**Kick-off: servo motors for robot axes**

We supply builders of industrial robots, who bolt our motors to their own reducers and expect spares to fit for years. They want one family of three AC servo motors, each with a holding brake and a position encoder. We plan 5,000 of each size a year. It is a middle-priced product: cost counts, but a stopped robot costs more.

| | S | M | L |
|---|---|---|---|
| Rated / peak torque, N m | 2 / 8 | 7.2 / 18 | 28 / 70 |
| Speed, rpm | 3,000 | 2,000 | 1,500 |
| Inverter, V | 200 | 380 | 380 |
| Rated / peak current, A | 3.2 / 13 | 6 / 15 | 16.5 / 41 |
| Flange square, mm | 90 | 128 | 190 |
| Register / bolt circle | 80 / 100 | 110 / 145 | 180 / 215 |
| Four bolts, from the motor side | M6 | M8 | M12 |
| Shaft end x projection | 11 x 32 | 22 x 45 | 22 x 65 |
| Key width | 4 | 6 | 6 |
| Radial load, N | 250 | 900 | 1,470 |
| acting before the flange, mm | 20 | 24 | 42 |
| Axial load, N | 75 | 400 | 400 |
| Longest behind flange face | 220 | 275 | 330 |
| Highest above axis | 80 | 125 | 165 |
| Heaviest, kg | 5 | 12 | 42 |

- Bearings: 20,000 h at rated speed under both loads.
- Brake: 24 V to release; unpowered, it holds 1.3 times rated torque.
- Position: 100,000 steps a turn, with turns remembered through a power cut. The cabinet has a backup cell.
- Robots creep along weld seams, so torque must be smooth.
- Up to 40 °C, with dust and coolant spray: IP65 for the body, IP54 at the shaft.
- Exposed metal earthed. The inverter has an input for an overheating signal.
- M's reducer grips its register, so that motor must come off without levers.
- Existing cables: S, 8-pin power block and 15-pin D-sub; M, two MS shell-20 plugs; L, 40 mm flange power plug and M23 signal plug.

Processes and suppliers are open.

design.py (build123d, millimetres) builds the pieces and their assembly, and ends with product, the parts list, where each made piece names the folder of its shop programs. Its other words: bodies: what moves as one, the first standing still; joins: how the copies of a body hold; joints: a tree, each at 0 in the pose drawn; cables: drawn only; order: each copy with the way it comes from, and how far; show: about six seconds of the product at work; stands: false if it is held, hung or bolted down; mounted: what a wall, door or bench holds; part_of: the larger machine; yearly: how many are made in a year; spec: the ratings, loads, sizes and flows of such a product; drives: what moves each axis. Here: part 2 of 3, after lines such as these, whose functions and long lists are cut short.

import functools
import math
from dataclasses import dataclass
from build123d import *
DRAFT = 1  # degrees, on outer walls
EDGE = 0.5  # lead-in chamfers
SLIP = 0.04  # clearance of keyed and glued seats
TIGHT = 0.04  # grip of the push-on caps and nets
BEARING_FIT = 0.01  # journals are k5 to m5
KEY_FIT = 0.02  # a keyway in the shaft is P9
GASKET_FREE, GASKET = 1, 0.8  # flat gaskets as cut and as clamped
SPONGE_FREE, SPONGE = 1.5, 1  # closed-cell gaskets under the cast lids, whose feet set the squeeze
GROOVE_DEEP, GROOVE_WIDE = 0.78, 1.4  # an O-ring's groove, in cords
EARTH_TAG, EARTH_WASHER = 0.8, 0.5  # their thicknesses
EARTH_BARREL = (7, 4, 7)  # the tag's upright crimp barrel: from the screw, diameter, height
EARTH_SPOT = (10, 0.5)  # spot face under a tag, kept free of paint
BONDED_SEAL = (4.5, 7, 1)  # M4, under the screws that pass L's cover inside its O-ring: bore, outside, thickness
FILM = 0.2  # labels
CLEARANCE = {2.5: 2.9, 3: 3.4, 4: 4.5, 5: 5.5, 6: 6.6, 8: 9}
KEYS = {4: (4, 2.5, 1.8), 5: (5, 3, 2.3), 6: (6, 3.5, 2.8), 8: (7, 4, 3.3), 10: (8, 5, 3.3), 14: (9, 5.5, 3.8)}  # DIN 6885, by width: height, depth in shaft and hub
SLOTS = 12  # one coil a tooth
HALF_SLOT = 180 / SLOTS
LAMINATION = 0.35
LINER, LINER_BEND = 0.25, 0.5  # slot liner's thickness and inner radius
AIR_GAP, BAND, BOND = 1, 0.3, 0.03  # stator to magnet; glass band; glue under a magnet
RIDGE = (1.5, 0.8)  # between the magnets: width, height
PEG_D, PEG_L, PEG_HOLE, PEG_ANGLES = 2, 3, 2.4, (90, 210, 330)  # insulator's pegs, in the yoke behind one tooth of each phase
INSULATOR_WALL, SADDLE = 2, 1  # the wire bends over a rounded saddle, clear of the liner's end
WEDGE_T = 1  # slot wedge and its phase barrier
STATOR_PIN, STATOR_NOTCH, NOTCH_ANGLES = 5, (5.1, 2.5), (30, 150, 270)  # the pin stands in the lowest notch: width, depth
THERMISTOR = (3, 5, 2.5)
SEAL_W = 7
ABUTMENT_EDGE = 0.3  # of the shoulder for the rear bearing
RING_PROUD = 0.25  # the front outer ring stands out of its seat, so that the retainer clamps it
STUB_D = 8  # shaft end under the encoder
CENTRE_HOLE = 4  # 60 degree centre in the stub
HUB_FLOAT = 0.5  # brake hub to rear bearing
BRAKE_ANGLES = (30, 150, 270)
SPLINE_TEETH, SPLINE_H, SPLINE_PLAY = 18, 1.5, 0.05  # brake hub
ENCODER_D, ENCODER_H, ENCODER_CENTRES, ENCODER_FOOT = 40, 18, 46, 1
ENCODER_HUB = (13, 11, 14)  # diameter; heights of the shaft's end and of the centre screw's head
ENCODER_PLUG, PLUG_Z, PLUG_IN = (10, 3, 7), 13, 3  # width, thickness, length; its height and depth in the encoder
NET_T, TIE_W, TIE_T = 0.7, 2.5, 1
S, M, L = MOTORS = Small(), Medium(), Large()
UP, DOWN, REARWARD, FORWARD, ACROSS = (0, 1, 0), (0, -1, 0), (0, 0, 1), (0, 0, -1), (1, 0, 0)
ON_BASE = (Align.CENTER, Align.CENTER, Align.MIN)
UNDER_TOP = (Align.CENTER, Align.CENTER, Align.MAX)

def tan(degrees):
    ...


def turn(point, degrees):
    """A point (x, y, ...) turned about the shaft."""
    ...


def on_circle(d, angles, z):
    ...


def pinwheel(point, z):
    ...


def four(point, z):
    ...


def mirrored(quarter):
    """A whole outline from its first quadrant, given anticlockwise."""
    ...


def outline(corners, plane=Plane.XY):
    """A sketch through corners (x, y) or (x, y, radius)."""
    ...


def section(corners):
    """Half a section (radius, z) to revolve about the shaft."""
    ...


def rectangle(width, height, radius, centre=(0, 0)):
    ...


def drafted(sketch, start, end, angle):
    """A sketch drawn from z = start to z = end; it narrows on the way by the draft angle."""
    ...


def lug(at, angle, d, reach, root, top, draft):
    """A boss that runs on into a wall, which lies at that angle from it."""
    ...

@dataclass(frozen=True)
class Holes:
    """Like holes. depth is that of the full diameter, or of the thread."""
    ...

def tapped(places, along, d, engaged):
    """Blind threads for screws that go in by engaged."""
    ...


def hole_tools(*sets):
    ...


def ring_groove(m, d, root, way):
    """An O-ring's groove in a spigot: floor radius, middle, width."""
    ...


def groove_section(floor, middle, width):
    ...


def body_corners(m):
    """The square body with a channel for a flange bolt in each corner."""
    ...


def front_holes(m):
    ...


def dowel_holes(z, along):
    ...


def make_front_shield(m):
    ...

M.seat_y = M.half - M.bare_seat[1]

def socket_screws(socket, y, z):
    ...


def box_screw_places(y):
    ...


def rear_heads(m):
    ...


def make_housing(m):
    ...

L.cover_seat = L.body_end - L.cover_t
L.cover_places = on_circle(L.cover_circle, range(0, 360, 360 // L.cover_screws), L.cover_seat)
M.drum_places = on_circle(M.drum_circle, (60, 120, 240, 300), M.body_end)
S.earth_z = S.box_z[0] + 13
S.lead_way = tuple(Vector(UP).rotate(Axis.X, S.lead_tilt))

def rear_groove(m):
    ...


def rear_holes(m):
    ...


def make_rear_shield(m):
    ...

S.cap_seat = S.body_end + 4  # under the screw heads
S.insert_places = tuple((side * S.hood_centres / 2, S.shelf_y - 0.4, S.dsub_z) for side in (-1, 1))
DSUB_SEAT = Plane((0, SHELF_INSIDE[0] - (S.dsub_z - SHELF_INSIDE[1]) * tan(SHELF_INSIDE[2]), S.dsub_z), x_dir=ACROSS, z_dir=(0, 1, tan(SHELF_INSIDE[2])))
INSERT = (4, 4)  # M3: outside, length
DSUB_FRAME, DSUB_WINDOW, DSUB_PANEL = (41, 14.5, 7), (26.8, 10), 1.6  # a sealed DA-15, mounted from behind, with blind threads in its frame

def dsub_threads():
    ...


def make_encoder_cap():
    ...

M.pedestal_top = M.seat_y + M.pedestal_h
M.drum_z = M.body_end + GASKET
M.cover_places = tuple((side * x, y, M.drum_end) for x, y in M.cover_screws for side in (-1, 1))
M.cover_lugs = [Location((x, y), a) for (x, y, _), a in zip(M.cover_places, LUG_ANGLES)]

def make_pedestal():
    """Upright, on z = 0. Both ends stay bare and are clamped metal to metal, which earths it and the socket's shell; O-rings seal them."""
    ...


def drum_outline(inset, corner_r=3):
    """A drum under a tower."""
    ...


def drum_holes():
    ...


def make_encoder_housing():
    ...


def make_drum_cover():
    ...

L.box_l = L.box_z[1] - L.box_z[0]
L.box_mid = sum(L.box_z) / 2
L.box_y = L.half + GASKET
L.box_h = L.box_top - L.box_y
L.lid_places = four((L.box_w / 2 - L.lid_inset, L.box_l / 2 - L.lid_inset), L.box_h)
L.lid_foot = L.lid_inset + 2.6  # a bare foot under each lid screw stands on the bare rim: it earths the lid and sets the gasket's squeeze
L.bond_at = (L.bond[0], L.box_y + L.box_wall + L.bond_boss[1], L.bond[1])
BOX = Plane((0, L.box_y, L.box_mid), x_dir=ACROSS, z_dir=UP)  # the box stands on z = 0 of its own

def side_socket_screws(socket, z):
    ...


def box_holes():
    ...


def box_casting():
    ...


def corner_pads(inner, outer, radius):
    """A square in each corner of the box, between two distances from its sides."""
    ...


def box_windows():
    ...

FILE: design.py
def box_room_outline(inset=0):
    """The wall that carries the sockets is 1.5 thicker."""
    return rectangle(L.box_w - 2 * L.box_wall - 1.5 - 2 * inset, L.box_l - 2 * L.box_wall - 2 * inset, 3, (0.75, 0))


def make_terminal_box():
    with BuildPart() as box:
        add(box_casting())
        with Locations((-L.box_w / 2, 0, 0)):  # foot, rim and socket wall are milled
            Box(2 * L.box_w, 2 * L.box_l, L.box_h, align=(Align.MIN, Align.CENTER, Align.MIN), mode=Mode.INTERSECT)
        add(hole_tools(*box_holes().values()), mode=Mode.SUBTRACT)
    return box.part


def lid_holes():
    return {"screws": Holes(tuple((x, y, L.lid_t) for x, y, _ in L.lid_places), FORWARD, CLEARANCE[3], L.lid_t + SPONGE, through=True)}


def lid_casting():
    with BuildPart() as casting:
        add(drafted(rectangle(L.box_w, L.box_l, 1.5), 0, L.lid_t, 3))
        add([drafted(pad, 0, -SPONGE, 3) for pad in corner_pads(L.lid_foot, 0.2, 1.5)])
    return casting.part


def make_box_lid():
    with BuildPart() as lid:
        add(lid_casting())
        add(hole_tools(*lid_holes().values()), mode=Mode.SUBTRACT)
    return lid.part


# ---------------------------------------------------------------- flat pieces
def flat(shape, thickness, *holes):
    """A flat piece of that outline, with holes (diameter, places)."""
    with BuildPart() as piece:
        extrude(shape, thickness)
        for d, places in holes:
            with Locations(*[p[:2] for p in places]):
                Cylinder(d / 2, thickness, align=ON_BASE, mode=Mode.SUBTRACT)
    return piece.part


def disc(d):
    with BuildSketch() as sketch:
        Circle(d / 2)
    return sketch.sketch


CENTRE = [(0, 0)]


def make_retainer(m):
    outside, inside, thickness = m.retainer
    return flat(disc(outside), thickness, (inside, CENTRE), (CLEARANCE[m.retainer_screw[0]], front_holes(m)["retainer"].places))


def make_well_cover():
    """It is screwed down metal to metal, over an O-ring."""
    return flat(disc(L.cover_d), L.cover_t, (CLEARANCE[4], L.cover_places))


def make_cover_gasket():
    with BuildPart() as gasket:
        extrude(drum_outline(0.5), SPONGE_FREE)
        with BuildSketch():
            add(drum_outline(M.drum_wall + 1.2))
            with Locations(*[p[:2] for p in M.cover_places]):
                Circle(M.cover_lug / 2 + 2, mode=Mode.SUBTRACT)
        extrude(amount=SPONGE_FREE, mode=Mode.SUBTRACT)
        with BuildSketch(), Locations(*M.cover_lugs):
            SlotCenterPoint((M.foot_out, 0), (0.4, 0), M.cover_foot + 0.2)
        extrude(amount=SPONGE_FREE, mode=Mode.SUBTRACT)
    return gasket.part


def make_drum_gasket():
    return flat(disc(M.drum_d - 4), GASKET_FREE, (M.drum_pilot + 0.5, CENTRE), (CLEARANCE[4], M.drum_places))


def make_box_gasket():
    return flat(rectangle(L.box_w - 2, L.box_l - 2, 1.5), GASKET_FREE, (CLEARANCE[4], box_holes()["foot"].places), *box_windows())


def make_lid_gasket():
    x, y, notch = L.box_w / 2 - 0.2, L.box_l / 2 - 0.2, L.lid_foot + 0.1
    with BuildPart() as gasket:
        extrude(outline(mirrored([(x, y - notch), (x - notch, y - notch, 1.5), (x - notch, y)])), SPONGE_FREE)
        extrude(outline(mirrored([(x - 3.5, y - notch - 6), (x - notch - 6, y - 3.5)])), SPONGE_FREE, mode=Mode.SUBTRACT)
    return gasket.part


def make_label(size):
    """Blank film."""
    return flat(rectangle(*size[:2], 1), FILM)


# ---------------------------------------------------------------- stator
def slot_corners(m):
    """A slot about +x: from the bore along the tip, the tooth's flank and the yoke, and back."""
    root, heel = (turn((x, -m.tooth / 2, 0.5), HALF_SLOT) for x in (m.tip_x, m.yoke_x))
    lip = (m.tip_x / math.cos(math.radians(HALF_SLOT)) - m.opening / 2 * tan(HALF_SLOT), m.opening / 2)
    half = [(m.bore / 2 - 1, m.opening / 2), lip, root, heel]
    return [*half, (m.yoke_x / math.cos(math.radians(HALF_SLOT)), 0, 0.5), *[(x, -y, *r) for x, y, *r in reversed(half)]]


def slot_angles():
    return [HALF_SLOT + 360 * k / SLOTS for k in range(SLOTS)]


def peg_places(m):
    return on_circle(2 * m.peg_r, PEG_ANGLES, 0)


def lamination_holes(m):
    holes = [(PEG_HOLE, peg_places(m))]
    if m is S:
        holes += [(CLEARANCE[m.tie_bolt[0]], pinwheel(m.tie_at, 0)), (m.dowel[0] + 0.05, dowel_holes(0, FORWARD).places)]
    return holes


def notch_corners(m):
    """A notch in the rim, about +x."""
    (width, depth), r = STATOR_NOTCH, m.stator_d / 2
    return [(r - depth, -width / 2, 0.3), (r + 0.5, -width / 2, 0.3), (r + 0.5, width / 2, 0.3), (r - depth, width / 2, 0.3)]


def make_lamination(m):
    with BuildPart() as sheet:
        add(flat(outline(body_corners(m)) if m is S else disc(m.stator_d + m.shrink), LAMINATION, (m.bore, CENTRE), *lamination_holes(m)))
        slot = outline(slot_corners(m))
        extrude([slot.face().rotate(Axis.Z, a) for a in slot_angles()], LAMINATION, mode=Mode.SUBTRACT)
        if m is not S:
            extrude([outline(notch_corners(m)).face().rotate(Axis.Z, a) for a in NOTCH_ANGLES], LAMINATION, mode=Mode.SUBTRACT)
    return sheet.part


def dodecagon(apothem):
    with BuildSketch() as sketch:
        RegularPolygon(apothem, SLOTS, major_radius=False, rotation=HALF_SLOT)
    return sketch.sketch


def make_insulator(m):
    """Lies on the end of the stack: a strip on each tooth, between an outer wall and a flange that keep the coil. The liners' ends stand beside the strips."""
    inner, outer = m.tip_x - 0.05, m.yoke_x + 0.05
    with BuildPart() as insulator:
        add(drafted(dodecagon(outer + INSULATOR_WALL + 0.2), 0, m.wall_h, DRAFT))
        add(drafted(dodecagon(outer + m.wall_h * tan(DRAFT)), m.wall_h, 0, DRAFT), mode=Mode.SUBTRACT)
        half = (m.tooth - 0.1) / 2
        strip = outline([(-half, 0), (half, 0), (half, m.saddle_h, SADDLE), (-half, m.saddle_h, SADDLE)], Plane.YZ.offset(inner - 0.5)).face()
        extrude([strip.rotate(Axis.Z, a - HALF_SLOT) for a in slot_angles()], outer - inner + 1)
        add([lug(p, a + 180, PEG_D + 0.8, m.peg_r - outer - 1, 0, m.plate_t, DRAFT) for p, a in zip(peg_places(m), PEG_ANGLES)])
        flange = drafted(rectangle(1.5, 2 * m.tip_x * tan(HALF_SLOT) - m.opening, 0.5, (inner - 0.75, 0)), 0, m.wall_h - 2, DRAFT)
        add([flange.rotate(Axis.Z, a - HALF_SLOT) for a in slot_angles()])
        with Locations(*peg_places(m)):
            Cylinder(PEG_D / 2, PEG_L, align=UNDER_TOP)
    return insulator.part


def liner_corners(m, inset=0):
    """A face of the liner: under a tooth's tip, along its flank and the yoke, and back by the next tooth."""
    tip, flank, yoke, bend = m.tip_x + inset, -m.tooth / 2 - inset, m.yoke_x - inset, LINER_BEND + LINER - inset
    half = [turn(p, HALF_SLOT) for p in ((tip, m.opening / 2 + 0.1 - m.tip_x * tan(HALF_SLOT)), (tip, flank, bend), (yoke, flank, bend))]
    return [*half, (yoke / math.cos(math.radians(HALF_SLOT)), 0, bend), *[(x, -y, *r) for x, y, *r in reversed(half)]]


def make_slot_liner(m):
    """It stands out of both ends of the stack, for the creepage between coil and iron."""
    with BuildPart() as liner:
        extrude(outline([*liner_corners(m), *reversed(liner_corners(m, LINER))]), m.stack + 2 * m.plate_t)
    return liner.part


def wedge_outline(m):
    front, back = m.tip_x + LINER, m.tip_x + LINER + WEDGE_T
    flank, cosine = -m.tooth / 2 - LINER - LINER_BEND, math.cos(math.radians(HALF_SLOT))
    half = [turn((front, flank, 0.3), HALF_SLOT), turn((back, flank, 0.3), HALF_SLOT), (back / cosine - WEDGE_T / 2 * tan(HALF_SLOT), WEDGE_T / 2, 0.5),
            ((m.yoke_x - LINER) / cosine - 0.2, WEDGE_T / 2, 0.3)]
    return outline([(front / cosine, 0), *half, *[(x, -y, r) for x, y, r in reversed(half)]])


def make_slot_wedge(m):
    """Pushed in after winding: its head shuts the slot over the liner's lips, and its web parts the two coils out to their ends."""
    with BuildPart() as wedge:
        extrude(wedge_outline(m), wedge_length(m) / 2, both=True)
    return wedge.part


def wedge_length(m):
    return math.ceil(m.stack + 2 * (m.saddle_h + coil_build(m, m.coil_x[1])))


def coil_build(m, x):
    """How thick the wire lies on the tooth at x. A lane as wide as the slot's opening stays free for the winding needle."""
    return x * tan(HALF_SLOT) - m.opening / 2 / math.cos(math.radians(HALF_SLOT)) - m.tooth / 2 - LINER


def make_coil(m):
    """On the tooth along +x, about the middle of the stack."""
    width, length = m.tooth + 2 * LINER, m.stack + 2 * m.saddle_h
    with BuildPart() as coil:
        for x in m.coil_x:
            build = coil_build(m, x)
            with BuildSketch(Plane.YZ.offset(x)):
                RectangleRounded(width + 2 * build, length + 2 * build, build + SADDLE)
        loft(ruled=True)
        with BuildSketch(Plane.YZ):
            RectangleRounded(width, length, SADDLE)
        extrude(amount=m.yoke_x, mode=Mode.SUBTRACT)
    return coil.part


# ---------------------------------------------------------------- rotor
def shaft_steps(m):
    """Diameter, from, to."""
    begins = [*m.shaft_end, (m.track_d, m.journal_z), (m.front.bore + BEARING_FIT, m.front_z - m.circlip[1]),
              (m.shoulder_d - SLIP, m.front_end), (m.core_d - SLIP, m.stack_z), (m.shoulder_d - SLIP, m.stack_end),
              (m.brake.hub[0] - SLIP, m.hub_z), (m.rear.bore + BEARING_FIT, m.rear_z), (STUB_D - SLIP / 2, m.wave_z + 1)]
    return [(d, z, end) for (d, z), end in zip(begins, [z for _, z in begins[1:]] + [m.stub_end])]


def shaft_path(m):
    """The turned outline from front to rear; each step has a lead-in on the side from which its part comes."""
    path = []
    for d, start, end in shaft_steps(m):
        rise, lead = (m.seal_lead / 2, m.seal_lead) if start == m.journal_z else ((d - m.track_d) / 2, m.circlip[1] + 0.3) if end == m.front_end else (EDGE, EDGE)
        edge = ABUTMENT_EDGE if end == m.rear_z else EDGE
        path += [(d / 2 - rise, start), (d / 2, start + lead)][end == m.front_end:] if start <= m.stack_z else [(d / 2, start)]
        path += [(d / 2, end - edge), (d / 2 - edge, end)] if end >= m.stack_end else [(d / 2, end)]
    return path


def keyways(m):
    """Width, length, middle and the diameter of the shaft there: output, rotor cores, brake hub."""
    return [(*m.out_key, m.shaft_end[0][0]), (*m.core_key, m.stack_z + m.stack / 2, m.core_d), (*m.brake.key, m.hub_z + m.brake.hub[2] / 2, m.brake.hub[0])]


def key_plane(width, middle, d):
    return Plane((0, d / 2 - KEYS[width][1], middle), x_dir=REARWARD, z_dir=UP)


def circlip_groove(m):
    groove, thickness = m.circlip[:2]
    return groove / 2, m.front_z - (thickness + 0.1) / 2, thickness + 0.1


def end_thread(m):
    return Holes(((0, 0, m.shaft_end[0][1]),), REARWARD, *m.end_thread, tapped=True)


def stub_thread(m):
    return tapped([(0, 0, m.stub_end)], FORWARD, 3, 10 - ENCODER_HUB[2] + ENCODER_HUB[1])


def make_shaft(m):
    with BuildPart() as shaft:
        revolve(section([(0, m.shaft_end[0][1]), *shaft_path(m), (CENTRE_HOLE / 2, m.stub_end), (0, m.stub_end - CENTRE_HOLE / 2 / tan(30))]), Axis.Z)
        revolve(groove_section(*circlip_groove(m)), Axis.Z, mode=Mode.SUBTRACT)
        for width, length, middle, d in keyways(m):
            with BuildSketch(key_plane(width, middle, d)):
                SlotOverall(length, width - KEY_FIT)
            extrude(amount=width, mode=Mode.SUBTRACT)
        add(hole_tools(end_thread(m), stub_thread(m)), mode=Mode.SUBTRACT)
    return shaft.part


def pole_angles(m, hand=1):
    return [90 + hand * m.stagger / 2 + 360 * k / m.poles for k in range(m.poles)]


def core_outline(m, bore):
    width = m.core_key[0]
    with BuildSketch() as core:
        Circle(m.core_r)
        with PolarLocations(m.core_r, m.poles, pole_angles(m)[0] + 180 / m.poles):
            Rectangle(2 * RIDGE[1], RIDGE[0])
        Circle(bore / 2, mode=Mode.SUBTRACT)
        RectangleRounded(width + 0.05, m.core_d / 2 + KEYS[width][2], 0.3, align=(Align.CENTER, Align.MIN), mode=Mode.SUBTRACT)
    return core.sketch


def make_rotor_core(m):
    """Its keyway lies half the stagger off a pole: turned end for end, it gives the offset ring."""
    with BuildPart() as core:
        extrude(core_outline(m, m.core_d), m.core_l)
    return core.part


def crown(m):
    """The magnet's outer arc: half angle of the magnet, corner and radius."""
    half = 180 / m.poles - math.degrees((RIDGE[0] / 2 + 0.15) / m.core_r)
    x, y = turn((m.core_r + m.magnet_t / 3, 0), half)
    rise = m.core_r + m.magnet_t - x
    return half, (x, y), (y * y + rise * rise) / (2 * rise)


def make_magnet(m):
    half, (x, y), _ = crown(m)
    seat = m.core_r + BOND
    with BuildPart() as magnet:
        with BuildSketch():
            with BuildLine():
                ThreePointArc((x, -y), (m.core_r + m.magnet_t, 0), (x, y))
                Line((x, y), turn((seat, 0), half))
                ThreePointArc(turn((seat, 0), half), (seat, 0), turn((seat, 0), -half))
                Line(turn((seat, 0), -half), (x, -y))
            make_face()
        extrude(amount=m.core_l / 2 - 0.1, both=True)
    return magnet.part


def make_magnet_band(m):
    """Glass tape, taut from crown to crown."""
    radius = crown(m)[2]
    with BuildPart() as band:
        for grow, mode in ((BAND, Mode.ADD), (0, Mode.SUBTRACT)):
            corner = m.core_r + m.magnet_t - radius + (radius + grow) / math.cos(math.pi / m.poles)
            extrude(outline([turn((corner, 0, radius + grow), 360 * k / m.poles) for k in range(m.poles)]), m.core_l / 2 - 0.5, both=True, mode=mode)
    return band.part


def ring_bore(m):
    r = m.shoulder_d / 2
    return [(r + EDGE, m.ring_t), (r, m.ring_t - EDGE), (r, 0)]


def make_balance_ring(m):
    r = m.core_r + m.magnet_t - 0.5
    with BuildPart() as ring:
        revolve(section([*ring_bore(m), (r, 0), (r, m.ring_t)]), Axis.Z)
    return ring.part


# ---------------------------------------------------------------- bought parts
HEADS = {"ISO4762": {3: (5.5, 3, 2.5), 4: (7, 4, 3), 5: (8.5, 5, 4), 6: (10, 6, 5), 8: (13, 8, 6)},  # diameter, height, key or recess
         "ISO7380": {3: (5.7, 1.65, 2), 4: (7.6, 2.2, 2.5), 5: (9.5, 2.75, 3), 6: (10.5, 3.3, 4), 8: (14, 4.4, 5)},
         "ISO7045": {2.5: (5, 2.1, 2.6), 3: (5.6, 2.4, 3), 4: (8, 3.1, 4.2)}}


@functools.cache
def make_screw(standard, d, length):
    across, height, key = HEADS[standard][d]
    r, tip = across / 2, 0.12 * d
    top = {"ISO4762": [(r, 0.9 * height), (r - 0.1 * height, height)], "ISO7380": [(r, 0.2 * height), (0.8 * r, 0.65 * height), (0.45 * r, height)],
           "ISO7045": [(r, 0.45 * height), (0.85 * r, 0.8 * height), (0.55 * r, height)]}[standard]
    with BuildPart() as screw:
        revolve(section([(0, -length), (d / 2 - tip, -length), (d / 2, tip - length), (d / 2, 0), (r, 0), *top, (0, height)]), Axis.Z)
        with BuildSketch(Plane.XY.offset(height)):
            if standard == "ISO7045":
                Rectangle(key, 0.2 * key)
                Rectangle(0.2 * key, key)
            else:
                RegularPolygon(key / 2, 6, major_radius=False)
        extrude(amount=-0.55 * height, mode=Mode.SUBTRACT)
    return screw.part


def tube(inside, outside, length, edge=0):
    a, b = inside / 2, outside / 2
    corners = [(a + edge, 0), (b - edge, 0), (b, edge), (b, length - edge), (b - edge, length), (a + edge, length), (a, length - edge), (a, edge)]
    with BuildPart() as part:
        revolve(section(corners if edge else [(a, 0), (b, 0), (b, length), (a, length)]), Axis.Z)
    return part.part


def pin(d, length, edge):
    with BuildPart() as part:
        Cylinder(d / 2, length, align=ON_BASE)
        chamfer(part.edges().filter_by(GeomType.CIRCLE), edge)
    return part.part


def make_inner_ring(b):
    return tube(b.bore, b.inner_ring, b.width, 0.3)


def make_outer_ring(b):
    return tube(b.inner_ring + 0.4, b.outside, b.width, 0.3)


def make_key(width, length):
    with BuildPart() as key:
        with BuildSketch():
            SlotOverall(length, width)
        extrude(amount=KEYS[width][0])
    return key.part


def make_shaft_seal(m):
    """Its air side lies on z = 0; a dust lip and a sprung lip ride on the shaft."""
    r, h, w = m.track_d / 2, (m.seal_d - m.track_d) / 2, SEAL_W
    case = [(0.93, 0), (1, 0.1), (1, 0.9), (0.93, 1), (0.76, 1), (0.72, 0.28)]
    lips = [(0.3, 0.28), (0.3, 0.56), (0.4, 0.66), (0.36, 0.88), (0.23, 0.95), (0, 0.72), (0.2, 0.24), (0, 0.1), (0, 0.04), (0.22, 0)]
    with BuildPart() as seal:
        revolve(section([(r + a * h, b * w) for a, b in case] + [(r + a * w, b * w) for a, b in lips]), Axis.Z)
    return seal.part


def make_circlip(m):
    groove, thickness, lug, back = m.circlip
    inner = groove / 2
    with BuildPart() as ring:
        with BuildSketch():
            with Locations((0, 0.2 * back)):
                Circle(inner + 0.8 * back)
            Rectangle(2.8 * lug, inner + lug, align=(Align.CENTER, Align.MAX))
            Circle(inner + lug, mode=Mode.INTERSECT)
            Circle(inner, mode=Mode.SUBTRACT)
            Rectangle(lug, 2 * inner, align=(Align.CENTER, Align.MAX), mode=Mode.SUBTRACT)
            with PolarLocations(inner + 0.55 * lug, 2, 270 - 15, 60):
                Circle(0.22 * lug, mode=Mode.SUBTRACT)
        extrude(amount=thickness)
    return ring.part


def make_wave_washer(m):
    outside, inside, sheet, height = m.wave[:4]
    wave = (height - sheet) / 2
    rims = [Edge.make_spline([turn((d / 2, 0, wave + wave * math.cos(math.radians(3 * a))), a) for a in range(0, 360, 10)], periodic=True) for d in (inside, outside)]
    with BuildPart() as washer:
        extrude(Face.make_surface_from_curves(*rims), sheet, dir=(0, 0, 1))
    return washer.part


def ring_size(m, d):
    """An O-ring for a spigot of d: bore, cord."""
    return d - 2 * m.cord - 1, m.cord


def make_o_ring(m, d):
    """As it lies in its groove."""
    with BuildPart() as ring:
        Torus(d / 2 - GROOVE_DEEP * m.cord / 2, m.cord / 2)
    return ring.part


def make_face_ring(bore, cord):
    """An O-ring in a groove under z = 0."""
    with BuildPart() as ring:
        with Locations((0, 0, -GROOVE_DEEP * cord / 2)):
            Torus((bore + cord) / 2, cord / 2)
    return ring.part


def make_brake_body(b):
    """Cover plate on z = 0, three spacers, and the coil body with its springs."""
    low, (d, _, sunk) = sum(b.layers), b.screw
    places = on_circle(b.circle, BRAKE_ANGLES, 0)
    with BuildPart() as body:
        Cylinder(b.d / 2, b.layers[0], align=ON_BASE)
        with Locations(*places):
            Cylinder(0.8 * d, low + 1, align=ON_BASE)
        with Locations((0, 0, low)):
            Cylinder(b.d / 2, b.length - low, align=ON_BASE)
        Cylinder(b.hub[1] / 2 + 1, b.length, align=ON_BASE, mode=Mode.SUBTRACT)
        add(hole_tools(brake_holes(b)), mode=Mode.SUBTRACT)
    return body.part


def brake_holes(b):
    d, _, sunk = b.screw
    return Holes(on_circle(b.circle, BRAKE_ANGLES, b.length), FORWARD, CLEARANCE[d], b.length, through=True, sink=(HEADS["ISO4762"][d][0] + 0.8, sunk))


def make_brake_plate(b):
    return flat(disc(b.d - 1), b.layers[2], (b.hub[1] + 2, CENTRE), (1.6 * b.screw[0] + 0.3, on_circle(b.circle, BRAKE_ANGLES, 0)))


def spline(b, play=0):
    tip, pitch = b.hub[1] / 2 + play, 360 / SPLINE_TEETH
    half = math.pi * b.hub[1] / SPLINE_TEETH / 4 + play
    tooth = [(tip - SPLINE_H, -half - 0.3), (tip - 0.1, 0.5 - half), (tip - 0.1, half - 0.5), (tip - SPLINE_H, half + 0.3)]
    return outline([turn(p, k * pitch) for k in range(SPLINE_TEETH) for p in tooth])


def make_brake_hub(b):
    """Keyed to the shaft; its teeth are bevelled at the end over which the disc comes."""
    (bore, outside, length), start = b.hub, HUB_FLOAT - 1
    r, tip = bore / 2, outside / 2
    with BuildPart() as hub:
        revolve(section([(r, start), (tip - SPLINE_H - EDGE, start), (tip, start + SPLINE_H + EDGE), (tip, length), (r + EDGE, length), (r, length - EDGE)]), Axis.Z)
        extrude(spline(b), length + 1, both=True, mode=Mode.INTERSECT)
        Box(b.key[0] + SLIP, r + KEYS[b.key[0]][2], 3 * length, align=(Align.CENTER, Align.MIN, Align.CENTER), mode=Mode.SUBTRACT)
    return hub.part


def make_brake_disc(b):
    """The friction disc, with the running play of the released brake."""
    with BuildPart() as rotor:
        with Locations((0, 0, b.layers[0] + b.layers[1] / 2)):
            Cylinder(b.circle / 2 - 0.8 * b.screw[0] - 1, b.layers[1] - 0.3)
        extrude(spline(b, SPLINE_PLAY), b.length, mode=Mode.SUBTRACT)
    return rotor.part


def make_optical_encoder():
    """It rides on the shaft in bearings of its own; two spring feet keep it from turning. Its socket faces +y."""
    with BuildPart() as body:
        with BuildSketch():
            SlotOverall(ENCODER_CENTRES + 8, 8)
            Circle(ENCODER_D / 2 - 3, mode=Mode.SUBTRACT)
        extrude(amount=ENCODER_FOOT)
        with Locations((0, 0, ENCODER_FOOT)):
            Cylinder(ENCODER_D / 2, ENCODER_H - ENCODER_FOOT, align=ON_BASE)
        Cylinder(ENCODER_HUB[0] / 2 + 0.5, ENCODER_H, align=ON_BASE, mode=Mode.SUBTRACT)
        with PolarLocations(ENCODER_CENTRES / 2, 2):
            Cylinder(CLEARANCE[3] / 2, ENCODER_FOOT, align=ON_BASE, mode=Mode.SUBTRACT)
        add(make_encoder_plug(), mode=Mode.SUBTRACT)
    return body.part


def make_encoder_hub():
    (d, end, head), bore, hole = ENCODER_HUB, STUB_D / 2, CLEARANCE[3] / 2
    with BuildPart() as hub:
        revolve(section([(bore + EDGE, 2), (d / 2, 2), (d / 2, ENCODER_H), (bore, ENCODER_H), (bore, head), (hole, head), (hole, end), (bore, end), (bore, 2 + EDGE)]), Axis.Z)
    return hub.part


def make_encoder_plug():
    """As it sits in the encoder; two cut corners key it."""
    (width, thickness, length), key = ENCODER_PLUG, 0.8
    x, y = width / 2, thickness / 2
    with BuildPart() as plug:
        extrude(outline([(-x, -y), (x, -y), (x, y - key), (x - key, y), (key - x, y), (-x, y - key)], Plane((0, ENCODER_D / 2 - PLUG_IN, PLUG_Z), x_dir=ACROSS, z_dir=UP)), length)
    return plug.part


def make_insert():
    with BuildPart() as insert:
        Cylinder(INSERT[0] / 2, INSERT[1], align=UNDER_TOP)
        Cylinder(1.5, INSERT[1], align=UNDER_TOP, mode=Mode.SUBTRACT)
    return insert.part


def socket_flange(s):
    return rectangle(s.square, s.square, (s.square - s.centres) / 2)


def make_socket_gasket(s):
    return flat(socket_flange(s), GASKET_FREE, (s.cutout, CENTRE), (CLEARANCE[s.screw], four((s.centres / 2,) * 2, 0)))


def make_receptacle(s):
    """Its flange stands on z = 0; pins in the barrel, a plain round back below."""
    (d, height), (back_d, back_l), (count, pin_d) = s.barrel, s.back, s.pins
    with BuildPart() as socket:
        add(flat(socket_flange(s), s.flange_t, (CLEARANCE[s.screw] - 0.2, four((s.centres / 2,) * 2, 0))))
        revolve(section([(0, -back_l), (back_d / 2, -back_l), (back_d / 2, 0), (d / 2 - 1, 0), (d / 2 - 1, s.flange_t + 2), (d / 2, s.flange_t + 3), (d / 2, height - 0.5), (d / 2 - 0.5, height),
                         (d / 2 - 2, height), (d / 2 - 2, height - 12), (0, height - 12)]), Axis.Z)
        rim = min(count, 11)
        with Locations(*on_circle(0.56 * d, [360 * k / rim for k in range(rim)], height - 12), *on_circle(0.26 * d, range(0, 60 * (count - rim), 60), height - 12)):
            Cylinder(pin_d / 2, 9, align=ON_BASE)
    return socket.part


def make_dust_cap(s, size):
    """Its floor lies on the barrel's end, at z = 0."""
    (outside, length, rim), bore = size, (s.barrel[0] - TIGHT) / 2
    top = [(outside / 2, 0), (rim / 2, 0), (rim / 2, 1.5, 0.5)] if rim > outside else [(outside / 2, 1.5, 1.2)]
    with BuildPart() as cap:
        revolve(section([(0, 0), (bore, 0), (bore, 1.5 - length), (outside / 2, 1.5 - length), *top, (0, 1.5)]), Axis.Z)
    return cap.part


def block_flange():
    with BuildSketch() as flange:
        SlotOverall(S.socket_centres + 9, 9)
        RectangleRounded(S.box_w - 2, 23, 2)
        with GridLocations(S.socket_centres, 1, 2, 1):
            Circle(1.6, mode=Mode.SUBTRACT)
    return flange.sketch


def dsub_flange():
    with BuildSketch() as flange:
        RectangleRounded(*DSUB_FRAME[:2], 1)
        with GridLocations(S.dsub_centres, 1, 2, 1):
            Circle(1.55, mode=Mode.SUBTRACT)
    return flange.sketch


def make_panel_gasket(flange, window):
    with BuildPart() as gasket:
        extrude(flange, GASKET_FREE)
        extrude(rectangle(*window, 1), GASKET_FREE, mode=Mode.SUBTRACT)
    return gasket.part


def make_block_socket():
    """Eight contacts in a shroud; its flange stands on z = 0."""
    with BuildPart() as socket:
        extrude(block_flange(), 2)
        extrude(rectangle(*S.socket_body, 2), -14)
        with Locations((0, 0, 2)):
            Box(21, 12, 11, align=UNDER_TOP, mode=Mode.SUBTRACT)
        with Locations((0, 0, -9)), GridLocations(5, 5.5, 4, 2):
            Box(2.4, 0.8, 8, align=ON_BASE)
    return socket.part


def make_dsub():
    """Its frame lies under z = 0."""
    with BuildPart() as socket:
        extrude(rectangle(*DSUB_FRAME[:2], 1), -DSUB_FRAME[2])
        add(hole_tools(dsub_threads()), mode=Mode.SUBTRACT)
        extrude(outline([(-13, -4.6, 2), (13, -4.6, 2), (11.4, 4.6, 2), (-11.4, 4.6, 2)]), GASKET + 5.8)
        extrude(outline([(-12.4, -4.1, 1.6), (12.4, -4.1, 1.6), (11, 4.1, 1.6), (-11, 4.1, 1.6)], Plane.XY.offset(GASKET)), 5.8, mode=Mode.SUBTRACT)
        with Locations(*[(2.74 * (k - 7) / 2, 1.42 if k % 2 else -1.42, GASKET) for k in range(15)]):
            Cylinder(0.5, 5, align=ON_BASE)
    return socket.part


def make_earth_tag():
    reach, d, height = EARTH_BARREL
    with BuildPart() as tag:
        Cylinder(4, EARTH_TAG, align=ON_BASE)
        extrude(outline([(3, 0), (4.2, 0), (reach, 2.2), (reach, 2.2 + EARTH_TAG), (4.2, EARTH_TAG), (3, EARTH_TAG)], Plane.XZ), d / 2 - 0.5, both=True)
        with Locations((reach, 0, 2)):
            Cylinder(d / 2, height - 2, align=ON_BASE)
        Cylinder(2.15, EARTH_TAG, align=ON_BASE, mode=Mode.SUBTRACT)
    return tag.part


def make_lead_bush(d, length):
    """Lines a hole for leads, a little squeezed; its collar lies under z = 0."""
    r = d / 2 + 0.1
    with BuildPart() as bush:
        revolve(section([(r - 1, -1), (r + 0.7, -1), (r + 0.7, 0), (r, 0), (r, length - EDGE), (r - EDGE, length), (r - 1, length)]), Axis.Z)
    return bush.part


def make_thermistor():
    """A bead in its two sleeves."""
    with BuildPart() as sensor:
        extrude(rectangle(*THERMISTOR[:2], 1), THERMISTOR[2])
    return sensor.part


def net_radius(m, z):
    (z0, a), (z1, b) = next(pair for pair in zip(m.net, m.net[1:]) if z <= pair[1][0])
    return (m.shaft_end[0][0] - TIGHT) / 2 + a + (b - a) * (z - z0) / (z1 - z0)


def taut(m, z, grow):
    """The line that the net takes round the shaft end and its key, grown outward."""
    r, width = net_radius(m, z), m.out_key[0]
    if z < m.shaft_end[0][1]:
        return disc(2 * (r + grow))
    top = m.shaft_end[0][0] / 2 + KEYS[width][0] - KEYS[width][1]
    angle = math.atan2(top, width / 2) - math.acos(r / math.hypot(top, width / 2))
    (x, y), corner = turn((r + grow, 0), math.degrees(angle)), (r + grow - (top + grow) * math.sin(angle)) / math.cos(angle)
    with BuildSketch() as line:
        with BuildLine():
            ThreePointArc((-x, y), (0, -r - grow), (x, y))
            Polyline((x, y), (corner, top + grow), (-corner, top + grow), (-x, y))
        make_face()
    return line.sketch


def make_shaft_net(m):
    """Elastic diamond netting that guards the shaft in transit."""
    (front, _), (rear, _), mesh = m.net[0], m.net[-1], 11
    with BuildPart() as net:
        for grow, mode in ((NET_T, Mode.ADD), (0, Mode.SUBTRACT)):
            revolve(section([(0, front), *[(net_radius(m, z) + grow, z) for z, _ in m.net], (0, rear)]), Axis.Z, mode=mode)
            start = m.shaft_end[0][1] + 1 - grow if m is L else front
            extrude(Pos(0, 0, start) * taut(m, m.ties[0], grow), rear - start, dir=REARWARD, mode=mode)
        windows = []
        for row in range(int((rear - front) / (mesh / 2))):
            z = front + 1.5 + row * mesh / 2
            r = net_radius(m, z)
            if r > 5 and all(abs(z - tie) > 2 for tie in m.ties):
                wide, long = 0.62 * math.pi * r / m.meshes, 0.34 * mesh
                diamond = outline([(-wide, z), (0, z - long), (wide, z), (0, z + long)], Plane.YZ.offset(r - 2)).face()
                windows += [diamond.rotate(Axis.Z, 360 * (k + row / 2) / m.meshes) for k in range(m.meshes)]
        extrude(windows, 6.5, mode=Mode.SUBTRACT)
    return net.part


def make_cable_tie(m, z):
    with BuildPart() as tie:
        extrude(taut(m, z, NET_T + TIE_T), TIE_W / 2, both=True)
        with PolarLocations(net_radius(m, z) + NET_T + 2.3, 1, 140):
            Box(3.6, 4.6, 4.6)
        extrude(taut(m, z, NET_T), TIE_W / 2, both=True, mode=Mode.SUBTRACT)
    return tie.part


# ---------------------------------------------------------------- where everything sits, in its motor's coordinates
FLIP = Rot(0, 180, 0)
SQUEEZED, SPONGE_SQUEEZED = Pos(0, 0, (GASKET - GASKET_FREE) / 2), Pos(0, 0, (SPONGE - SPONGE_FREE) / 2)
TURNING = ("Shaft", "Rotor core", "Rotor magnet", "Magnet band", "Balance ring", "Core key", "Brake key", "Output key", "Brake hub", "Brake disc", "Circlip",
           "Front bearing inner ring", "Rear bearing inner ring", "Encoder hub", "Hub screw", "Shaft net", "Net tie", "End tie")


def at(z, angle=0):
    return Pos(0, 0, z) * Rot(0, 0, angle)


def on_top(y, z, x=0):
    return Plane((x, y, z), x_dir=ACROSS, z_dir=UP).location


def on_side(x, y, z):
    return Plane((x, y, z), x_dir=UP, z_dir=(-1, 0, 0)).location


def moved(points, along, by):
    return [tuple(a - b * by for a, b in zip(p, along)) for p in points]


def earth_seats(m):
    """Where each earth tag lies; its barrel stands toward x."""
    if m is S:
        return [Plane((*m.earth, m.earth_z - EARTH_SPOT[1]), x_dir=turn(ACROSS, 25), z_dir=REARWARD)]
    spots = [(m.earth[0], m.seat_y, m.earth[1])] if m is M else moved([(m.earth[0], m.half, m.earth[1]), m.bond_at], UP, EARTH_SPOT[1])
    return [Plane(p, x_dir=(-1, 0, 0), z_dir=UP) for p in spots]

def coil_end(m, x, angle=90, above=0):
    """A point on the rear end of the coil at that angle."""
    return turn((x, 0, m.stack_end + m.saddle_h + coil_build(m, x) + above), angle)


@functools.cache
def screws(m):
    """Standard, thread, length, the places of the heads, the way they go in."""
    front, rear, earths = front_holes(m), rear_holes(m), earth_seats(m)
    table = {"Retainer screw": ("ISO7380", *m.retainer_screw, moved(front["retainer"].places, FORWARD, RING_PROUD + m.retainer[2]), FORWARD),
             "Brake screw": ("ISO4762", *m.brake.screw[:2], moved(rear["brake"].places, REARWARD, m.brake.length - m.brake.screw[2]), REARWARD),
             "Earth screw": ("ISO7045", 4, 8, [seat.offset(EARTH_TAG + EARTH_WASHER).origin for seat in earths], -earths[0].z_dir),
             "Encoder screw": ("ISO7045", 3, 6, moved(rear["encoder"].places, FORWARD, ENCODER_FOOT), FORWARD),
             "Hub screw": ("ISO4762", 3, 10, [(0, 0, m.encoder_z + ENCODER_HUB[2])], FORWARD)}
    if m is not S:
        table["Flange screw"] = ("ISO4762", *m.screw, four(m.screw_at, m.screw_sink[1]), REARWARD)
        table["Rear screw"] = ("ISO4762" if m is M else "ISO7380", *m.screw, four(m.screw_at, rear_heads(m)), FORWARD)
    if m is S:
        table["Tie bolt"] = ("ISO4762", *m.tie_bolt, pinwheel(m.tie_at, m.body_end - m.tie_sink[1]), FORWARD)
        table["Cap screw"] = ("ISO4762", 3, 10, pinwheel(m.cap_screw_at, m.cap_seat), FORWARD)
        table["Power socket screw"] = ("ISO7045", 3, 8, moved(rear["socket"].places, FORWARD, GASKET + 2), FORWARD)
        table["Feedback socket screw"] = ("ISO7045", 3, 6, [DSUB_SEAT.offset(DSUB_PANEL).from_local_coords(p) for p in dsub_threads().places], -DSUB_SEAT.z_dir)
    elif m is M:
        table["Cover screw"] = ("ISO7380", 3, 20, moved(m.cover_places, FORWARD, m.cover_h + SPONGE), FORWARD)
        table["Encoder housing screw"] = ("ISO4762", 4, 12, drum_holes()["foot"].places, FORWARD)
        table["Power socket screw"] = ("ISO7045", 3, 30, socket_screws(m.socket, m.pedestal_top + m.socket.flange_t, m.pedestal_z), DOWN)
        table["Feedback socket screw"] = ("ISO7045", 3, 8, moved(drum_holes()["socket"].places, DOWN, GASKET + m.feedback.flange_t), DOWN)
    else:
        table["Cover screw"] = ("ISO7380", 4, 10, moved(m.cover_places, FORWARD, m.cover_t + BONDED_SEAL[2]), FORWARD)
        table["Box screw"] = ("ISO4762", 4, 12, box_screw_places(m.box_y + m.box_wall), DOWN)
        table["Lid screw"] = ("ISO4762", 3, 10, [(x, m.box_top + SPONGE + m.lid_t, m.box_mid + y) for x, y, _ in m.lid_places], DOWN)
        for name, socket, z, length in (("Power", m.socket, m.socket_z, 10), ("Feedback", m.feedback, m.feedback_z, 8)):
            table[f"{name} socket screw"] = ("ISO7045", socket.screw, length, moved(side_socket_screws(socket, z), ACROSS, GASKET + socket.flange_t), ACROSS)
    return table


def encoder_place(m):
    """In the small motor its plug points down, to the cap's shelf."""
    return at(m.encoder_z, 180 if m is S else 0)


@functools.cache
def places(m):
    rings = [m.stack_z + m.core_l * (k + 0.5) for k in range(m.rings)]
    hand, brake = [(-1) ** k for k in range(m.rings)], at(m.brake_z) * FLIP
    tags, middle = [seat.location for seat in earth_seats(m)], m.stack_z + m.stack / 2
    thermistor = Plane(coil_end(m, m.coil_x[0] + 2, 0), x_dir=(1, 0, tan(HALF_SLOT)), z_dir=(-tan(HALF_SLOT), 0, 1)).location
    keys = [key_plane(width, z, d).location for width, _, z, d in keyways(m)]
    table = {"Front shield": [at(0)], "Rear shield": [at(0)], "Shaft": [at(0)],
             "Shaft seal": [at(m.boss_z)], "Circlip": [at(m.front_z - m.circlip[1])],
             "Front bearing inner ring": [at(m.front_z)], "Front bearing outer ring": [at(m.front_z)], "Bearing retainer": [at(m.front_end)],
             "Rear bearing inner ring": [at(m.rear_z)], "Rear bearing outer ring": [at(m.rear_z)], "Wave washer": [at(m.wave_z)],
             "Stator lamination": [at(m.stack_z + k * LAMINATION) for k in range(m.sheets)],
             "End insulator": [at(m.stack_z) * FLIP, at(m.stack_end)],
             "Slot liner": [at(m.stack_z - m.plate_t, a) for a in slot_angles()],
             "Stator coil": [at(middle, a - HALF_SLOT) for a in slot_angles()], "Slot wedge": [at(middle, a) for a in slot_angles()],
             "Thermistor": [at(0, a) * thermistor for a in m.teeth],
             "Rotor core": [at(z - m.core_l / 2) if h > 0 else at(z + m.core_l / 2) * FLIP for z, h in zip(rings, hand)],
             "Rotor magnet": [at(z, a) for z, h in zip(rings, hand) for a in pole_angles(m, h)],
             "Magnet band": [at(z, pole_angles(m, h)[0]) for z, h in zip(rings, hand)],
             "Balance ring": [at(m.stack_z - m.ring_t), at(m.stack_end + m.ring_t) * FLIP],
             "Output key": [keys[0]], "Core key": [keys[1]], "Brake key": [keys[2]],
             "Brake coil body": [brake], "Brake pressure plate": [brake * at(sum(m.brake.layers[:2]))], "Brake disc": [brake], "Brake hub": [brake],
             "Earth tag": tags, "Earth washer": [tag * at(EARTH_TAG) for tag in tags], "Rear O-ring": [at(rear_groove(m)[1])],
             **{name: [encoder_place(m)] for name in ("Optical encoder", "Encoder hub", "Encoder plug")},
             "Shaft net": [at(0)], "Net tie": [at(m.ties[0])],
             "Rating label": [on_side(-m.half, 0, m.label[2]) if m is L else on_top(m.half, m.label[2])]}
    if m is S:
        dowels = ((m.stack_z - m.dowel_in, FORWARD), (m.stack_end + m.dowel_in - m.dowel[1], REARWARD))
        power, feedback = Pos(0, m.socket_y, m.box_z[1]), DSUB_SEAT.location * at(-GASKET)
        table.update({"Dowel": [Pos(p) for end in dowels for p in dowel_holes(*end).places], "Encoder cap": [at(0)],
                      "Insert": [on_top(y, z, x) for x, y, z in m.insert_places], "Power lead bush": [Plane(m.lead_at, z_dir=m.lead_way).location],
                      "Power socket gasket": [power * SQUEEZED], "Power socket": [power * at(GASKET)], "Feedback socket gasket": [feedback * SQUEEZED], "Feedback socket": [feedback]})
    else:
        power = on_top(m.pedestal_top, m.pedestal_z) if m is M else on_side(-m.box_w / 2 - GASKET, m.socket_y, m.socket_z)
        feedback = on_top(m.pad_top + GASKET, m.feedback_z) if m is M else on_side(-m.box_w / 2 - GASKET, m.socket_y, m.feedback_z)
        table.update({"Housing": [at(0)], "Front O-ring": [at(ring_groove(m, m.spigot_d, m.flange_t, 1)[1])],
                      "Stator pin": [on_top(STATOR_NOTCH[1] - m.stator_d / 2 - m.pin_l, middle)],
                      "Power lead bush": [on_top(m.seat_y if m is M else m.box_y + m.box_wall, m.lead_hole[1]) * FLIP],
                      "Feedback socket gasket": [feedback * at(-GASKET) * SQUEEZED],
                      "Serial label": [on_top(m.half, m.strip[2]) if m is M else on_side(-m.half, 0, m.strip[2])]})
        for name, seat, socket in (("Power", power, m.socket), ("Feedback", feedback, m.feedback)):
            table.update({f"{name} socket": [seat], f"{name} dust cap": [seat * at(socket.barrel[1])]})
    if m is M:
        foot = on_top(m.seat_y, m.pedestal_z)
        table.update({"Pedestal O-ring": [foot * FLIP, power], "Pedestal": [foot], "Cover gasket": [at(m.drum_end) * SPONGE_SQUEEZED], "Encoder cover": [at(m.drum_end + SPONGE)],
                      "Encoder housing gasket": [at(m.body_end) * SQUEEZED], "Encoder housing": [at(0)], "Test sticker": [on_side(-m.half, m.sticker[3], m.sticker[2])]})
    if m is L:
        table.update({"Box gasket": [BOX.location * at(-GASKET) * SQUEEZED], "Terminal box": [BOX.location], "Lid gasket": [BOX.location * at(m.box_h) * SPONGE_SQUEEZED],
                      "Box lid": [BOX.location * at(m.box_h + SPONGE)], "Power socket gasket": [power * at(-GASKET) * SQUEEZED],
                      "Lead bush": [on_top(m.box_y + m.box_wall, m.feedback_hole[1]) * FLIP], "Cover O-ring": [at(m.cover_seat)], "Encoder cover": [at(m.cover_seat)],
                      "Bonded seal": [Pos(p) for p in moved(m.cover_places, FORWARD, m.cover_t)], "End tie": [at(m.ties[1])], "Seal tape": [on_top(m.half, m.tape[2])]})
    for name, (_, _, _, heads, along) in screws(m).items():
        table[name] = [Plane(p, z_dir=-Vector(along)).location for p in heads]
    return {name: [at(0, m.key_angle) * place for place in row] if name in TURNING else row for name, row in table.items()}


def title(m, name):
    """Every screw but the earth screws, which have serrated washers, is set in thread lock; this also seals the holes that are tapped through."""
    locked = name in screws(m) and name != "Earth screw"
    return f"{name} {m.tag}" + ", thread lock" * locked


def copies(m, name, piece=None):
    """A piece at each of its places; a screw is known by its name."""
    piece = piece or make_screw(*screws(m)[name][:3])
    return [m.place * place * piece for place in places(m)[name]]


if __name__ == "__main__":
    assembly = Compound(children=[
        *copies(M, "Front shield", make_front_shield(M)),  # Front shield M
        *copies(M, "Rear shield", make_rear_shield(M)),  # Rear shield M
        *copies(M, "Shaft", make_shaft(M)),  # Shaft M
        *copies(M, "Shaft seal", make_shaft_seal(M)),  # Shaft seal M
        *copies(M, "Circlip", make_circlip(M)),  # Circlip M
        *copies(M, "Front bearing inner ring", make_inner_ring(M.front)),  # Front bearing inner ring M
        *copies(M, "Front bearing outer ring", make_outer_ring(M.front)),  # Front bearing outer ring M
        *copies(M, "Bearing retainer", make_retainer(M)),  # Bearing retainer M
        *copies(M, "Rear bearing inner ring", make_inner_ring(M.rear)),  # Rear bearing inner ring M
        *copies(M, "Rear bearing outer ring", make_outer_ring(M.rear)),  # Rear bearing outer ring M
        *copies(M, "Wave washer", make_wave_washer(M)),  # Wave washer M
        *copies(M, "Stator lamination", make_lamination(M)),  # Stator lamination M
        *copies(M, "End insulator", make_insulator(M)),  # End insulator M
        *copies(M, "Slot liner", make_slot_liner(M)),  # Slot liner M
        *copies(M, "Stator coil", make_coil(M)),  # Stator coil M
        *copies(M, "Slot wedge", make_slot_wedge(M)),  # Slot wedge M
        *copies(M, "Thermistor", make_thermistor()),  # Thermistor M
        *copies(M, "Rotor core", make_rotor_core(M)),  # Rotor core M
        *copies(M, "Rotor magnet", make_magnet(M)),  # Rotor magnet M
        *copies(M, "Magnet band", make_magnet_band(M)),  # Magnet band M
        *copies(M, "Balance ring", make_balance_ring(M)),  # Balance ring M
        *copies(M, "Core key", make_key(*M.core_key)),  # Core key M
        *copies(M, "Brake key", make_key(*M.brake.key)),  # Brake key M
        *copies(M, "Brake coil body", make_brake_body(M.brake)),  # Brake coil body M
        *copies(M, "Brake pressure plate", make_brake_plate(M.brake)),  # Brake pressure plate M
        *copies(M, "Brake disc", make_brake_disc(M.brake)),  # Brake disc M
        *copies(M, "Brake hub", make_brake_hub(M.brake)),  # Brake hub M
        *copies(M, "Optical encoder", make_optical_encoder()),  # Optical encoder M
        *copies(M, "Encoder hub", make_encoder_hub()),  # Encoder hub M
        *copies(M, "Encoder plug", make_encoder_plug()),  # Encoder plug M
        *copies(M, "Earth tag", make_earth_tag()),  # Earth tag M
        *copies(M, "Earth washer", tube(4.3, 8, EARTH_WASHER)),  # Earth washer M
        *copies(M, "Rear O-ring", make_o_ring(M, M.stator_d)),  # Rear O-ring M
        *copies(M, "Shaft net", make_shaft_net(M)),  # Shaft net M
        *copies(M, "Net tie", make_cable_tie(M, M.ties[0])),  # Net tie M
        *copies(M, "Rating label", make_label(M.label)),  # Rating label M
        *copies(M, "Output key", make_key(*M.out_key[:2])),  # Output key M
        *copies(M, "Housing", make_housing(M)),  # Housing M
        *copies(M, "Front O-ring", make_o_ring(M, M.spigot_d)),  # Front O-ring M
        *copies(M, "Stator pin", pin(STATOR_PIN, M.pin_l, 0.4)),  # Stator pin M
        *copies(M, "Cover gasket", make_cover_gasket()),  # Cover gasket M
        *copies(M, "Encoder cover", make_drum_cover()),  # Encoder cover M
        *copies(M, "Power lead bush", make_lead_bush(M.lead_hole[0], M.half - M.stator_d / 2 + 1)),  # Power lead bush M
        *copies(M, "Serial label", make_label(M.strip)),  # Serial label M
        *copies(M, "Power socket", make_receptacle(M.socket)),  # Power socket M
        *copies(M, "Power dust cap", make_dust_cap(M.socket, M.cap)),  # Power dust cap M
        *copies(M, "Feedback socket gasket", make_socket_gasket(M.feedback)),  # Feedback socket gasket M
        *copies(M, "Feedback socket", make_receptacle(M.feedback)),  # Feedback socket M
        *copies(M, "Feedback dust cap", make_dust_cap(M.feedback, M.cap)),  # Feedback dust cap M
        *copies(M, "Pedestal O-ring", make_face_ring(*M.pedestal_ring)),  # Pedestal O-ring M
        *copies(M, "Pedestal", make_pedestal()),  # Pedestal M
        *copies(M, "Encoder housing gasket", make_drum_gasket()),  # Encoder housing gasket M
        *copies(M, "Encoder housing", make_encoder_housing()),  # Encoder housing M
        *copies(M, "Test sticker", make_label(M.sticker)),  # Test sticker M
        *copies(M, "Retainer screw"),  # Retainer screw M, thread lock
        *copies(M, "Brake screw"),  # Brake screw M, thread lock
        *copies(M, "Earth screw"),  # Earth screw M
        *copies(M, "Encoder screw"),  # Encoder screw M, thread lock
        *copies(M, "Hub screw"),  # Hub screw M, thread lock
        *copies(M, "Cover screw"),  # Cover screw M, thread lock
        *copies(M, "Flange screw"),  # Flange screw M, thread lock
        *copies(M, "Rear screw"),  # Rear screw M, thread lock
        *copies(M, "Encoder housing screw"),  # Encoder housing screw M, thread lock
        *copies(M, "Power socket screw"),  # Power socket screw M, thread lock
        *copies(M, "Feedback socket screw"),  # Feedback socket screw M, thread lock
        *copies(S, "Front shield", make_front_shield(S)),  # Front shield S
        *copies(S, "Rear shield", make_rear_shield(S)),  # Rear shield S
        *copies(S, "Shaft", make_shaft(S)),  # Shaft S
        *copies(S, "Shaft seal", make_shaft_seal(S)),  # Shaft seal S
        *copies(S, "Circlip", make_circlip(S)),  # Circlip S
        *copies(S, "Front bearing inner ring", make_inner_ring(S.front)),  # Front bearing inner ring S
        *copies(S, "Front bearing outer ring", make_outer_ring(S.front)),  # Front bearing outer ring S
        *copies(S, "Bearing retainer", make_retainer(S)),  # Bearing retainer S
        *copies(S, "Rear bearing inner ring", make_inner_ring(S.rear)),  # Rear bearing inner ring S
        *copies(S, "Rear bearing outer ring", make_outer_ring(S.rear)),  # Rear bearing outer ring S
        *copies(S, "Wave washer", make_wave_washer(S)),  # Wave washer S
        *copies(S, "Stator lamination", make_lamination(S)),  # Stator lamination S
        *copies(S, "End insulator", make_insulator(S)),  # End insulator S
        *copies(S, "Slot liner", make_slot_liner(S)),  # Slot liner S
        *copies(S, "Stator coil", make_coil(S)),  # Stator coil S
        *copies(S, "Slot wedge", make_slot_wedge(S)),  # Slot wedge S
        *copies(S, "Thermistor", make_thermistor()),  # Thermistor S
        *copies(S, "Rotor core", make_rotor_core(S)),  # Rotor core S
        *copies(S, "Rotor magnet", make_magnet(S)),  # Rotor magnet S
        *copies(S, "Magnet band", make_magnet_band(S)),  # Magnet band S
        *copies(S, "Balance ring", make_balance_ring(S)),  # Balance ring S
        *copies(S, "Core key", make_key(*S.core_key)),  # Core key S
        *copies(S, "Brake key", make_key(*S.brake.key)),  # Brake key S
        *copies(S, "Brake coil body", make_brake_body(S.brake)),  # Brake coil body S
        *copies(S, "Brake pressure plate", make_brake_plate(S.brake)),  # Brake pressure plate S
        *copies(S, "Brake disc", make_brake_disc(S.brake)),  # Brake disc S
        *copies(S, "Brake hub", make_brake_hub(S.brake)),  # Brake hub S
        *copies(S, "Optical encoder", make_optical_encoder()),  # Optical encoder S
        *copies(S, "Encoder hub", make_encoder_hub()),  # Encoder hub S
        *copies(S, "Encoder plug", make_encoder_plug()),  # Encoder plug S
        *copies(S, "Earth tag", make_earth_tag()),  # Earth tag S
        *copies(S, "Earth washer", tube(4.3, 8, EARTH_WASHER)),  # Earth washer S
        *copies(S, "Rear O-ring", make_o_ring(S, S.cap_bore)),  # Rear O-ring S
        *copies(S, "Power lead bush", make_lead_bush(S.lead_d, S.bush_l)),  # Power lead bush S
        *copies(S, "Shaft net", make_shaft_net(S)),  # Shaft net S
        *copies(S, "Net tie", make_cable_tie(S, S.ties[0])),  # Net tie S
        *copies(S, "Rating label", make_label(S.label)),  # Rating label S
        *copies(S, "Output key", make_key(*S.out_key[:2])),  # Output key S
        *copies(S, "Dowel", pin(*S.dowel, 0.4)),  # Dowel S
        *copies(S, "Encoder cap", make_encoder_cap()),  # Encoder cap S
        *copies(S, "Insert", make_insert()),  # Insert S
        *copies(S, "Power socket gasket", make_panel_gasket(block_flange(), S.socket_body)),  # Power socket gasket S
        *copies(S, "Power socket", make_block_socket()),  # Power socket S
        *copies(S, "Feedback socket gasket", make_panel_gasket(dsub_flange(), DSUB_WINDOW)),  # Feedback socket gasket S
        *copies(S, "Feedback socket", make_dsub()),  # Feedback socket S
        *copies(S, "Retainer screw"),  # Retainer screw S, thread lock
        *copies(S, "Brake screw"),  # Brake screw S, thread lock
        *copies(S, "Earth screw"),  # Earth screw S
        *copies(S, "Encoder screw"),  # Encoder screw S, thread lock
        *copies(S, "Hub screw"),  # Hub screw S, thread lock
        *copies(S, "Tie bolt"),  # Tie bolt S, thread lock
        *copies(S, "Cap screw"),  # Cap screw S, thread lock
        *copies(S, "Power socket screw"),  # Power socket screw S, thread lock
        *copies(S, "Feedback socket screw"),  # Feedback socket screw S, thread lock
        *copies(L, "Front shield", make_front_shield(L)),  # Front shield L
        *copies(L, "Rear shield", make_rear_shield(L)),  # Rear shield L
        *copies(L, "Shaft", make_shaft(L)),  # Shaft L
        *copies(L, "Shaft seal", make_shaft_seal(L)),  # Shaft seal L
        *copies(L, "Circlip", make_circlip(L)),  # Circlip L
        *copies(L, "Front bearing inner ring", make_inner_ring(L.front)),  # Front bearing inner ring L
        *copies(L, "Front bearing outer ring", make_outer_ring(L.front)),  # Front bearing outer ring L
        *copies(L, "Bearing retainer", make_retainer(L)),  # Bearing retainer L
        *copies(L, "Rear bearing inner ring", make_inner_ring(L.rear)),  # Rear bearing inner ring L
        *copies(L, "Rear bearing outer ring", make_outer_ring(L.rear)),  # Rear bearing outer ring L
        *copies(L, "Wave washer", make_wave_washer(L)),  # Wave washer L
        *copies(L, "Stator lamination", make_lamination(L)),  # Stator lamination L
        *copies(L, "End insulator", make_insulator(L)),  # End insulator L
        *copies(L, "Slot liner", make_slot_liner(L)),  # Slot liner L
        *copies(L, "Stator coil", make_coil(L)),  # Stator coil L
        *copies(L, "Slot wedge", make_slot_wedge(L)),  # Slot wedge L
        *copies(L, "Thermistor", make_thermistor()),  # Thermistor L
        *copies(L, "Rotor core", make_rotor_core(L)),  # Rotor core L
        *copies(L, "Rotor magnet", make_magnet(L)),  # Rotor magnet L
        *copies(L, "Magnet band", make_magnet_band(L)),  # Magnet band L
        *copies(L, "Balance ring", make_balance_ring(L)),  # Balance ring L
        *copies(L, "Core key", make_key(*L.core_key)),  # Core key L
        *copies(L, "Brake key", make_key(*L.brake.key)),  # Brake key L
        *copies(L, "Brake coil body", make_brake_body(L.brake)),  # Brake coil body L
        *copies(L, "Brake pressure plate", make_brake_plate(L.brake)),  # Brake pressure plate L
        *copies(L, "Brake disc", make_brake_disc(L.brake)),  # Brake disc L
        *copies(L, "Brake hub", make_brake_hub(L.brake)),  # Brake hub L
        *copies(L, "Optical encoder", make_optical_encoder()),  # Optical encoder L
        *copies(L, "Encoder hub", make_encoder_hub()),  # Encoder hub L
        *copies(L, "Encoder plug", make_encoder_plug()),  # Encoder plug L
        *copies(L, "Earth tag", make_earth_tag()),  # Earth tag L
        *copies(L, "Earth washer", tube(4.3, 8, EARTH_WASHER)),  # Earth washer L
        *copies(L, "Rear O-ring", make_o_ring(L, L.stator_d)),  # Rear O-ring L
        *copies(L, "Lead bush", make_lead_bush(L.feedback_hole[0], L.bush_l)),  # Lead bush L
        *copies(L, "Shaft net", make_shaft_net(L)),  # Shaft net L
        *copies(L, "Net tie", make_cable_tie(L, L.ties[0])),  # Net tie L
        *copies(L, "Rating label", make_label(L.label)),  # Rating label L
        *copies(L, "Output key", make_key(*L.out_key[:2])),  # Output key L
        *copies(L, "Housing", make_housing(L)),  # Housing L
        *copies(L, "Front O-ring", make_o_ring(L, L.spigot_d)),  # Front O-ring L
        *copies(L, "Stator pin", pin(STATOR_PIN, L.pin_l, 0.4)),  # Stator pin L
        *copies(L, "Cover O-ring", make_face_ring(*L.cover_ring)),  # Cover O-ring L
        *copies(L, "Encoder cover", make_well_cover()),  # Encoder cover L
        *copies(L, "Bonded seal", tube(*BONDED_SEAL)),  # Bonded seal L
        *copies(L, "Power lead bush", make_lead_bush(L.lead_hole[0], L.box_y + L.box_wall - L.stator_d / 2)),  # Power lead bush L
        *copies(L, "Serial label", make_label(L.strip)),  # Serial label L
        *copies(L, "Power socket gasket", make_socket_gasket(L.socket)),  # Power socket gasket L
        *copies(L, "Power socket", make_receptacle(L.socket)),  # Power socket L
        *copies(L, "Power dust cap", make_dust_cap(L.socket, L.cap)),  # Power dust cap L
        *copies(L, "Feedback socket gasket", make_socket_gasket(L.feedback)),  # Feedback socket gasket L
        *copies(L, "Feedback socket", make_receptacle(L.feedback)),  # Feedback socket L
        *copies(L, "Feedback dust cap", make_dust_cap(L.feedback, L.feedback_cap)),  # Feedback dust cap L
        *copies(L, "Box gasket", make_box_gasket()),  # Box gasket L
        *copies(L, "Terminal box", make_terminal_box()),  # Terminal box L
        *copies(L, "Lid gasket", make_lid_gasket()),  # Lid gasket L
        *copies(L, "Box lid", make_box_lid()),  # Box lid L
        *copies(L, "End tie", make_cable_tie(L, L.ties[1])),  # End tie L
        *copies(L, "Seal tape", make_label(L.tape)),  # Seal tape L
        *copies(L, "Retainer screw"),  # Retainer screw L, thread lock
        *copies(L, "Brake screw"),  # Brake screw L, thread lock
        *copies(L, "Earth screw"),  # Earth screw L
        *copies(L, "Encoder screw"),  # Encoder screw L, thread lock
        *copies(L, "Hub screw"),  # Hub screw L, thread lock
        *copies(L, "Flange screw"),  # Flange screw L, thread lock
        *copies(L, "Rear screw"),  # Rear screw L, thread lock
        *copies(L, "Cover screw"),  # Cover screw L, thread lock
        *copies(L, "Box screw"),  # Box screw L, thread lock
        *copies(L, "Lid screw"),  # Lid screw L, thread lock
        *copies(L, "Power socket screw"),  # Power socket screw L, thread lock
        *copies(L, "Feedback socket screw"),  # Feedback socket screw L, thread lock
    ])


# ---------------------------------------------------------------- the product
def point(m, p):
    return [round(v, 3) for v in (m.place * Pos(p)).position]


def way(m, v):
    return [round(a - b, 6) for a, b in zip((m.place * Pos(v)).position, m.place.position)]


def named(m, *names):
    return [f"{title(m, name)}-{k + 1}" for name in names for k in range(len(places(m).get(name, ())))]


def one(m, name):
    return named(m, name)[0]
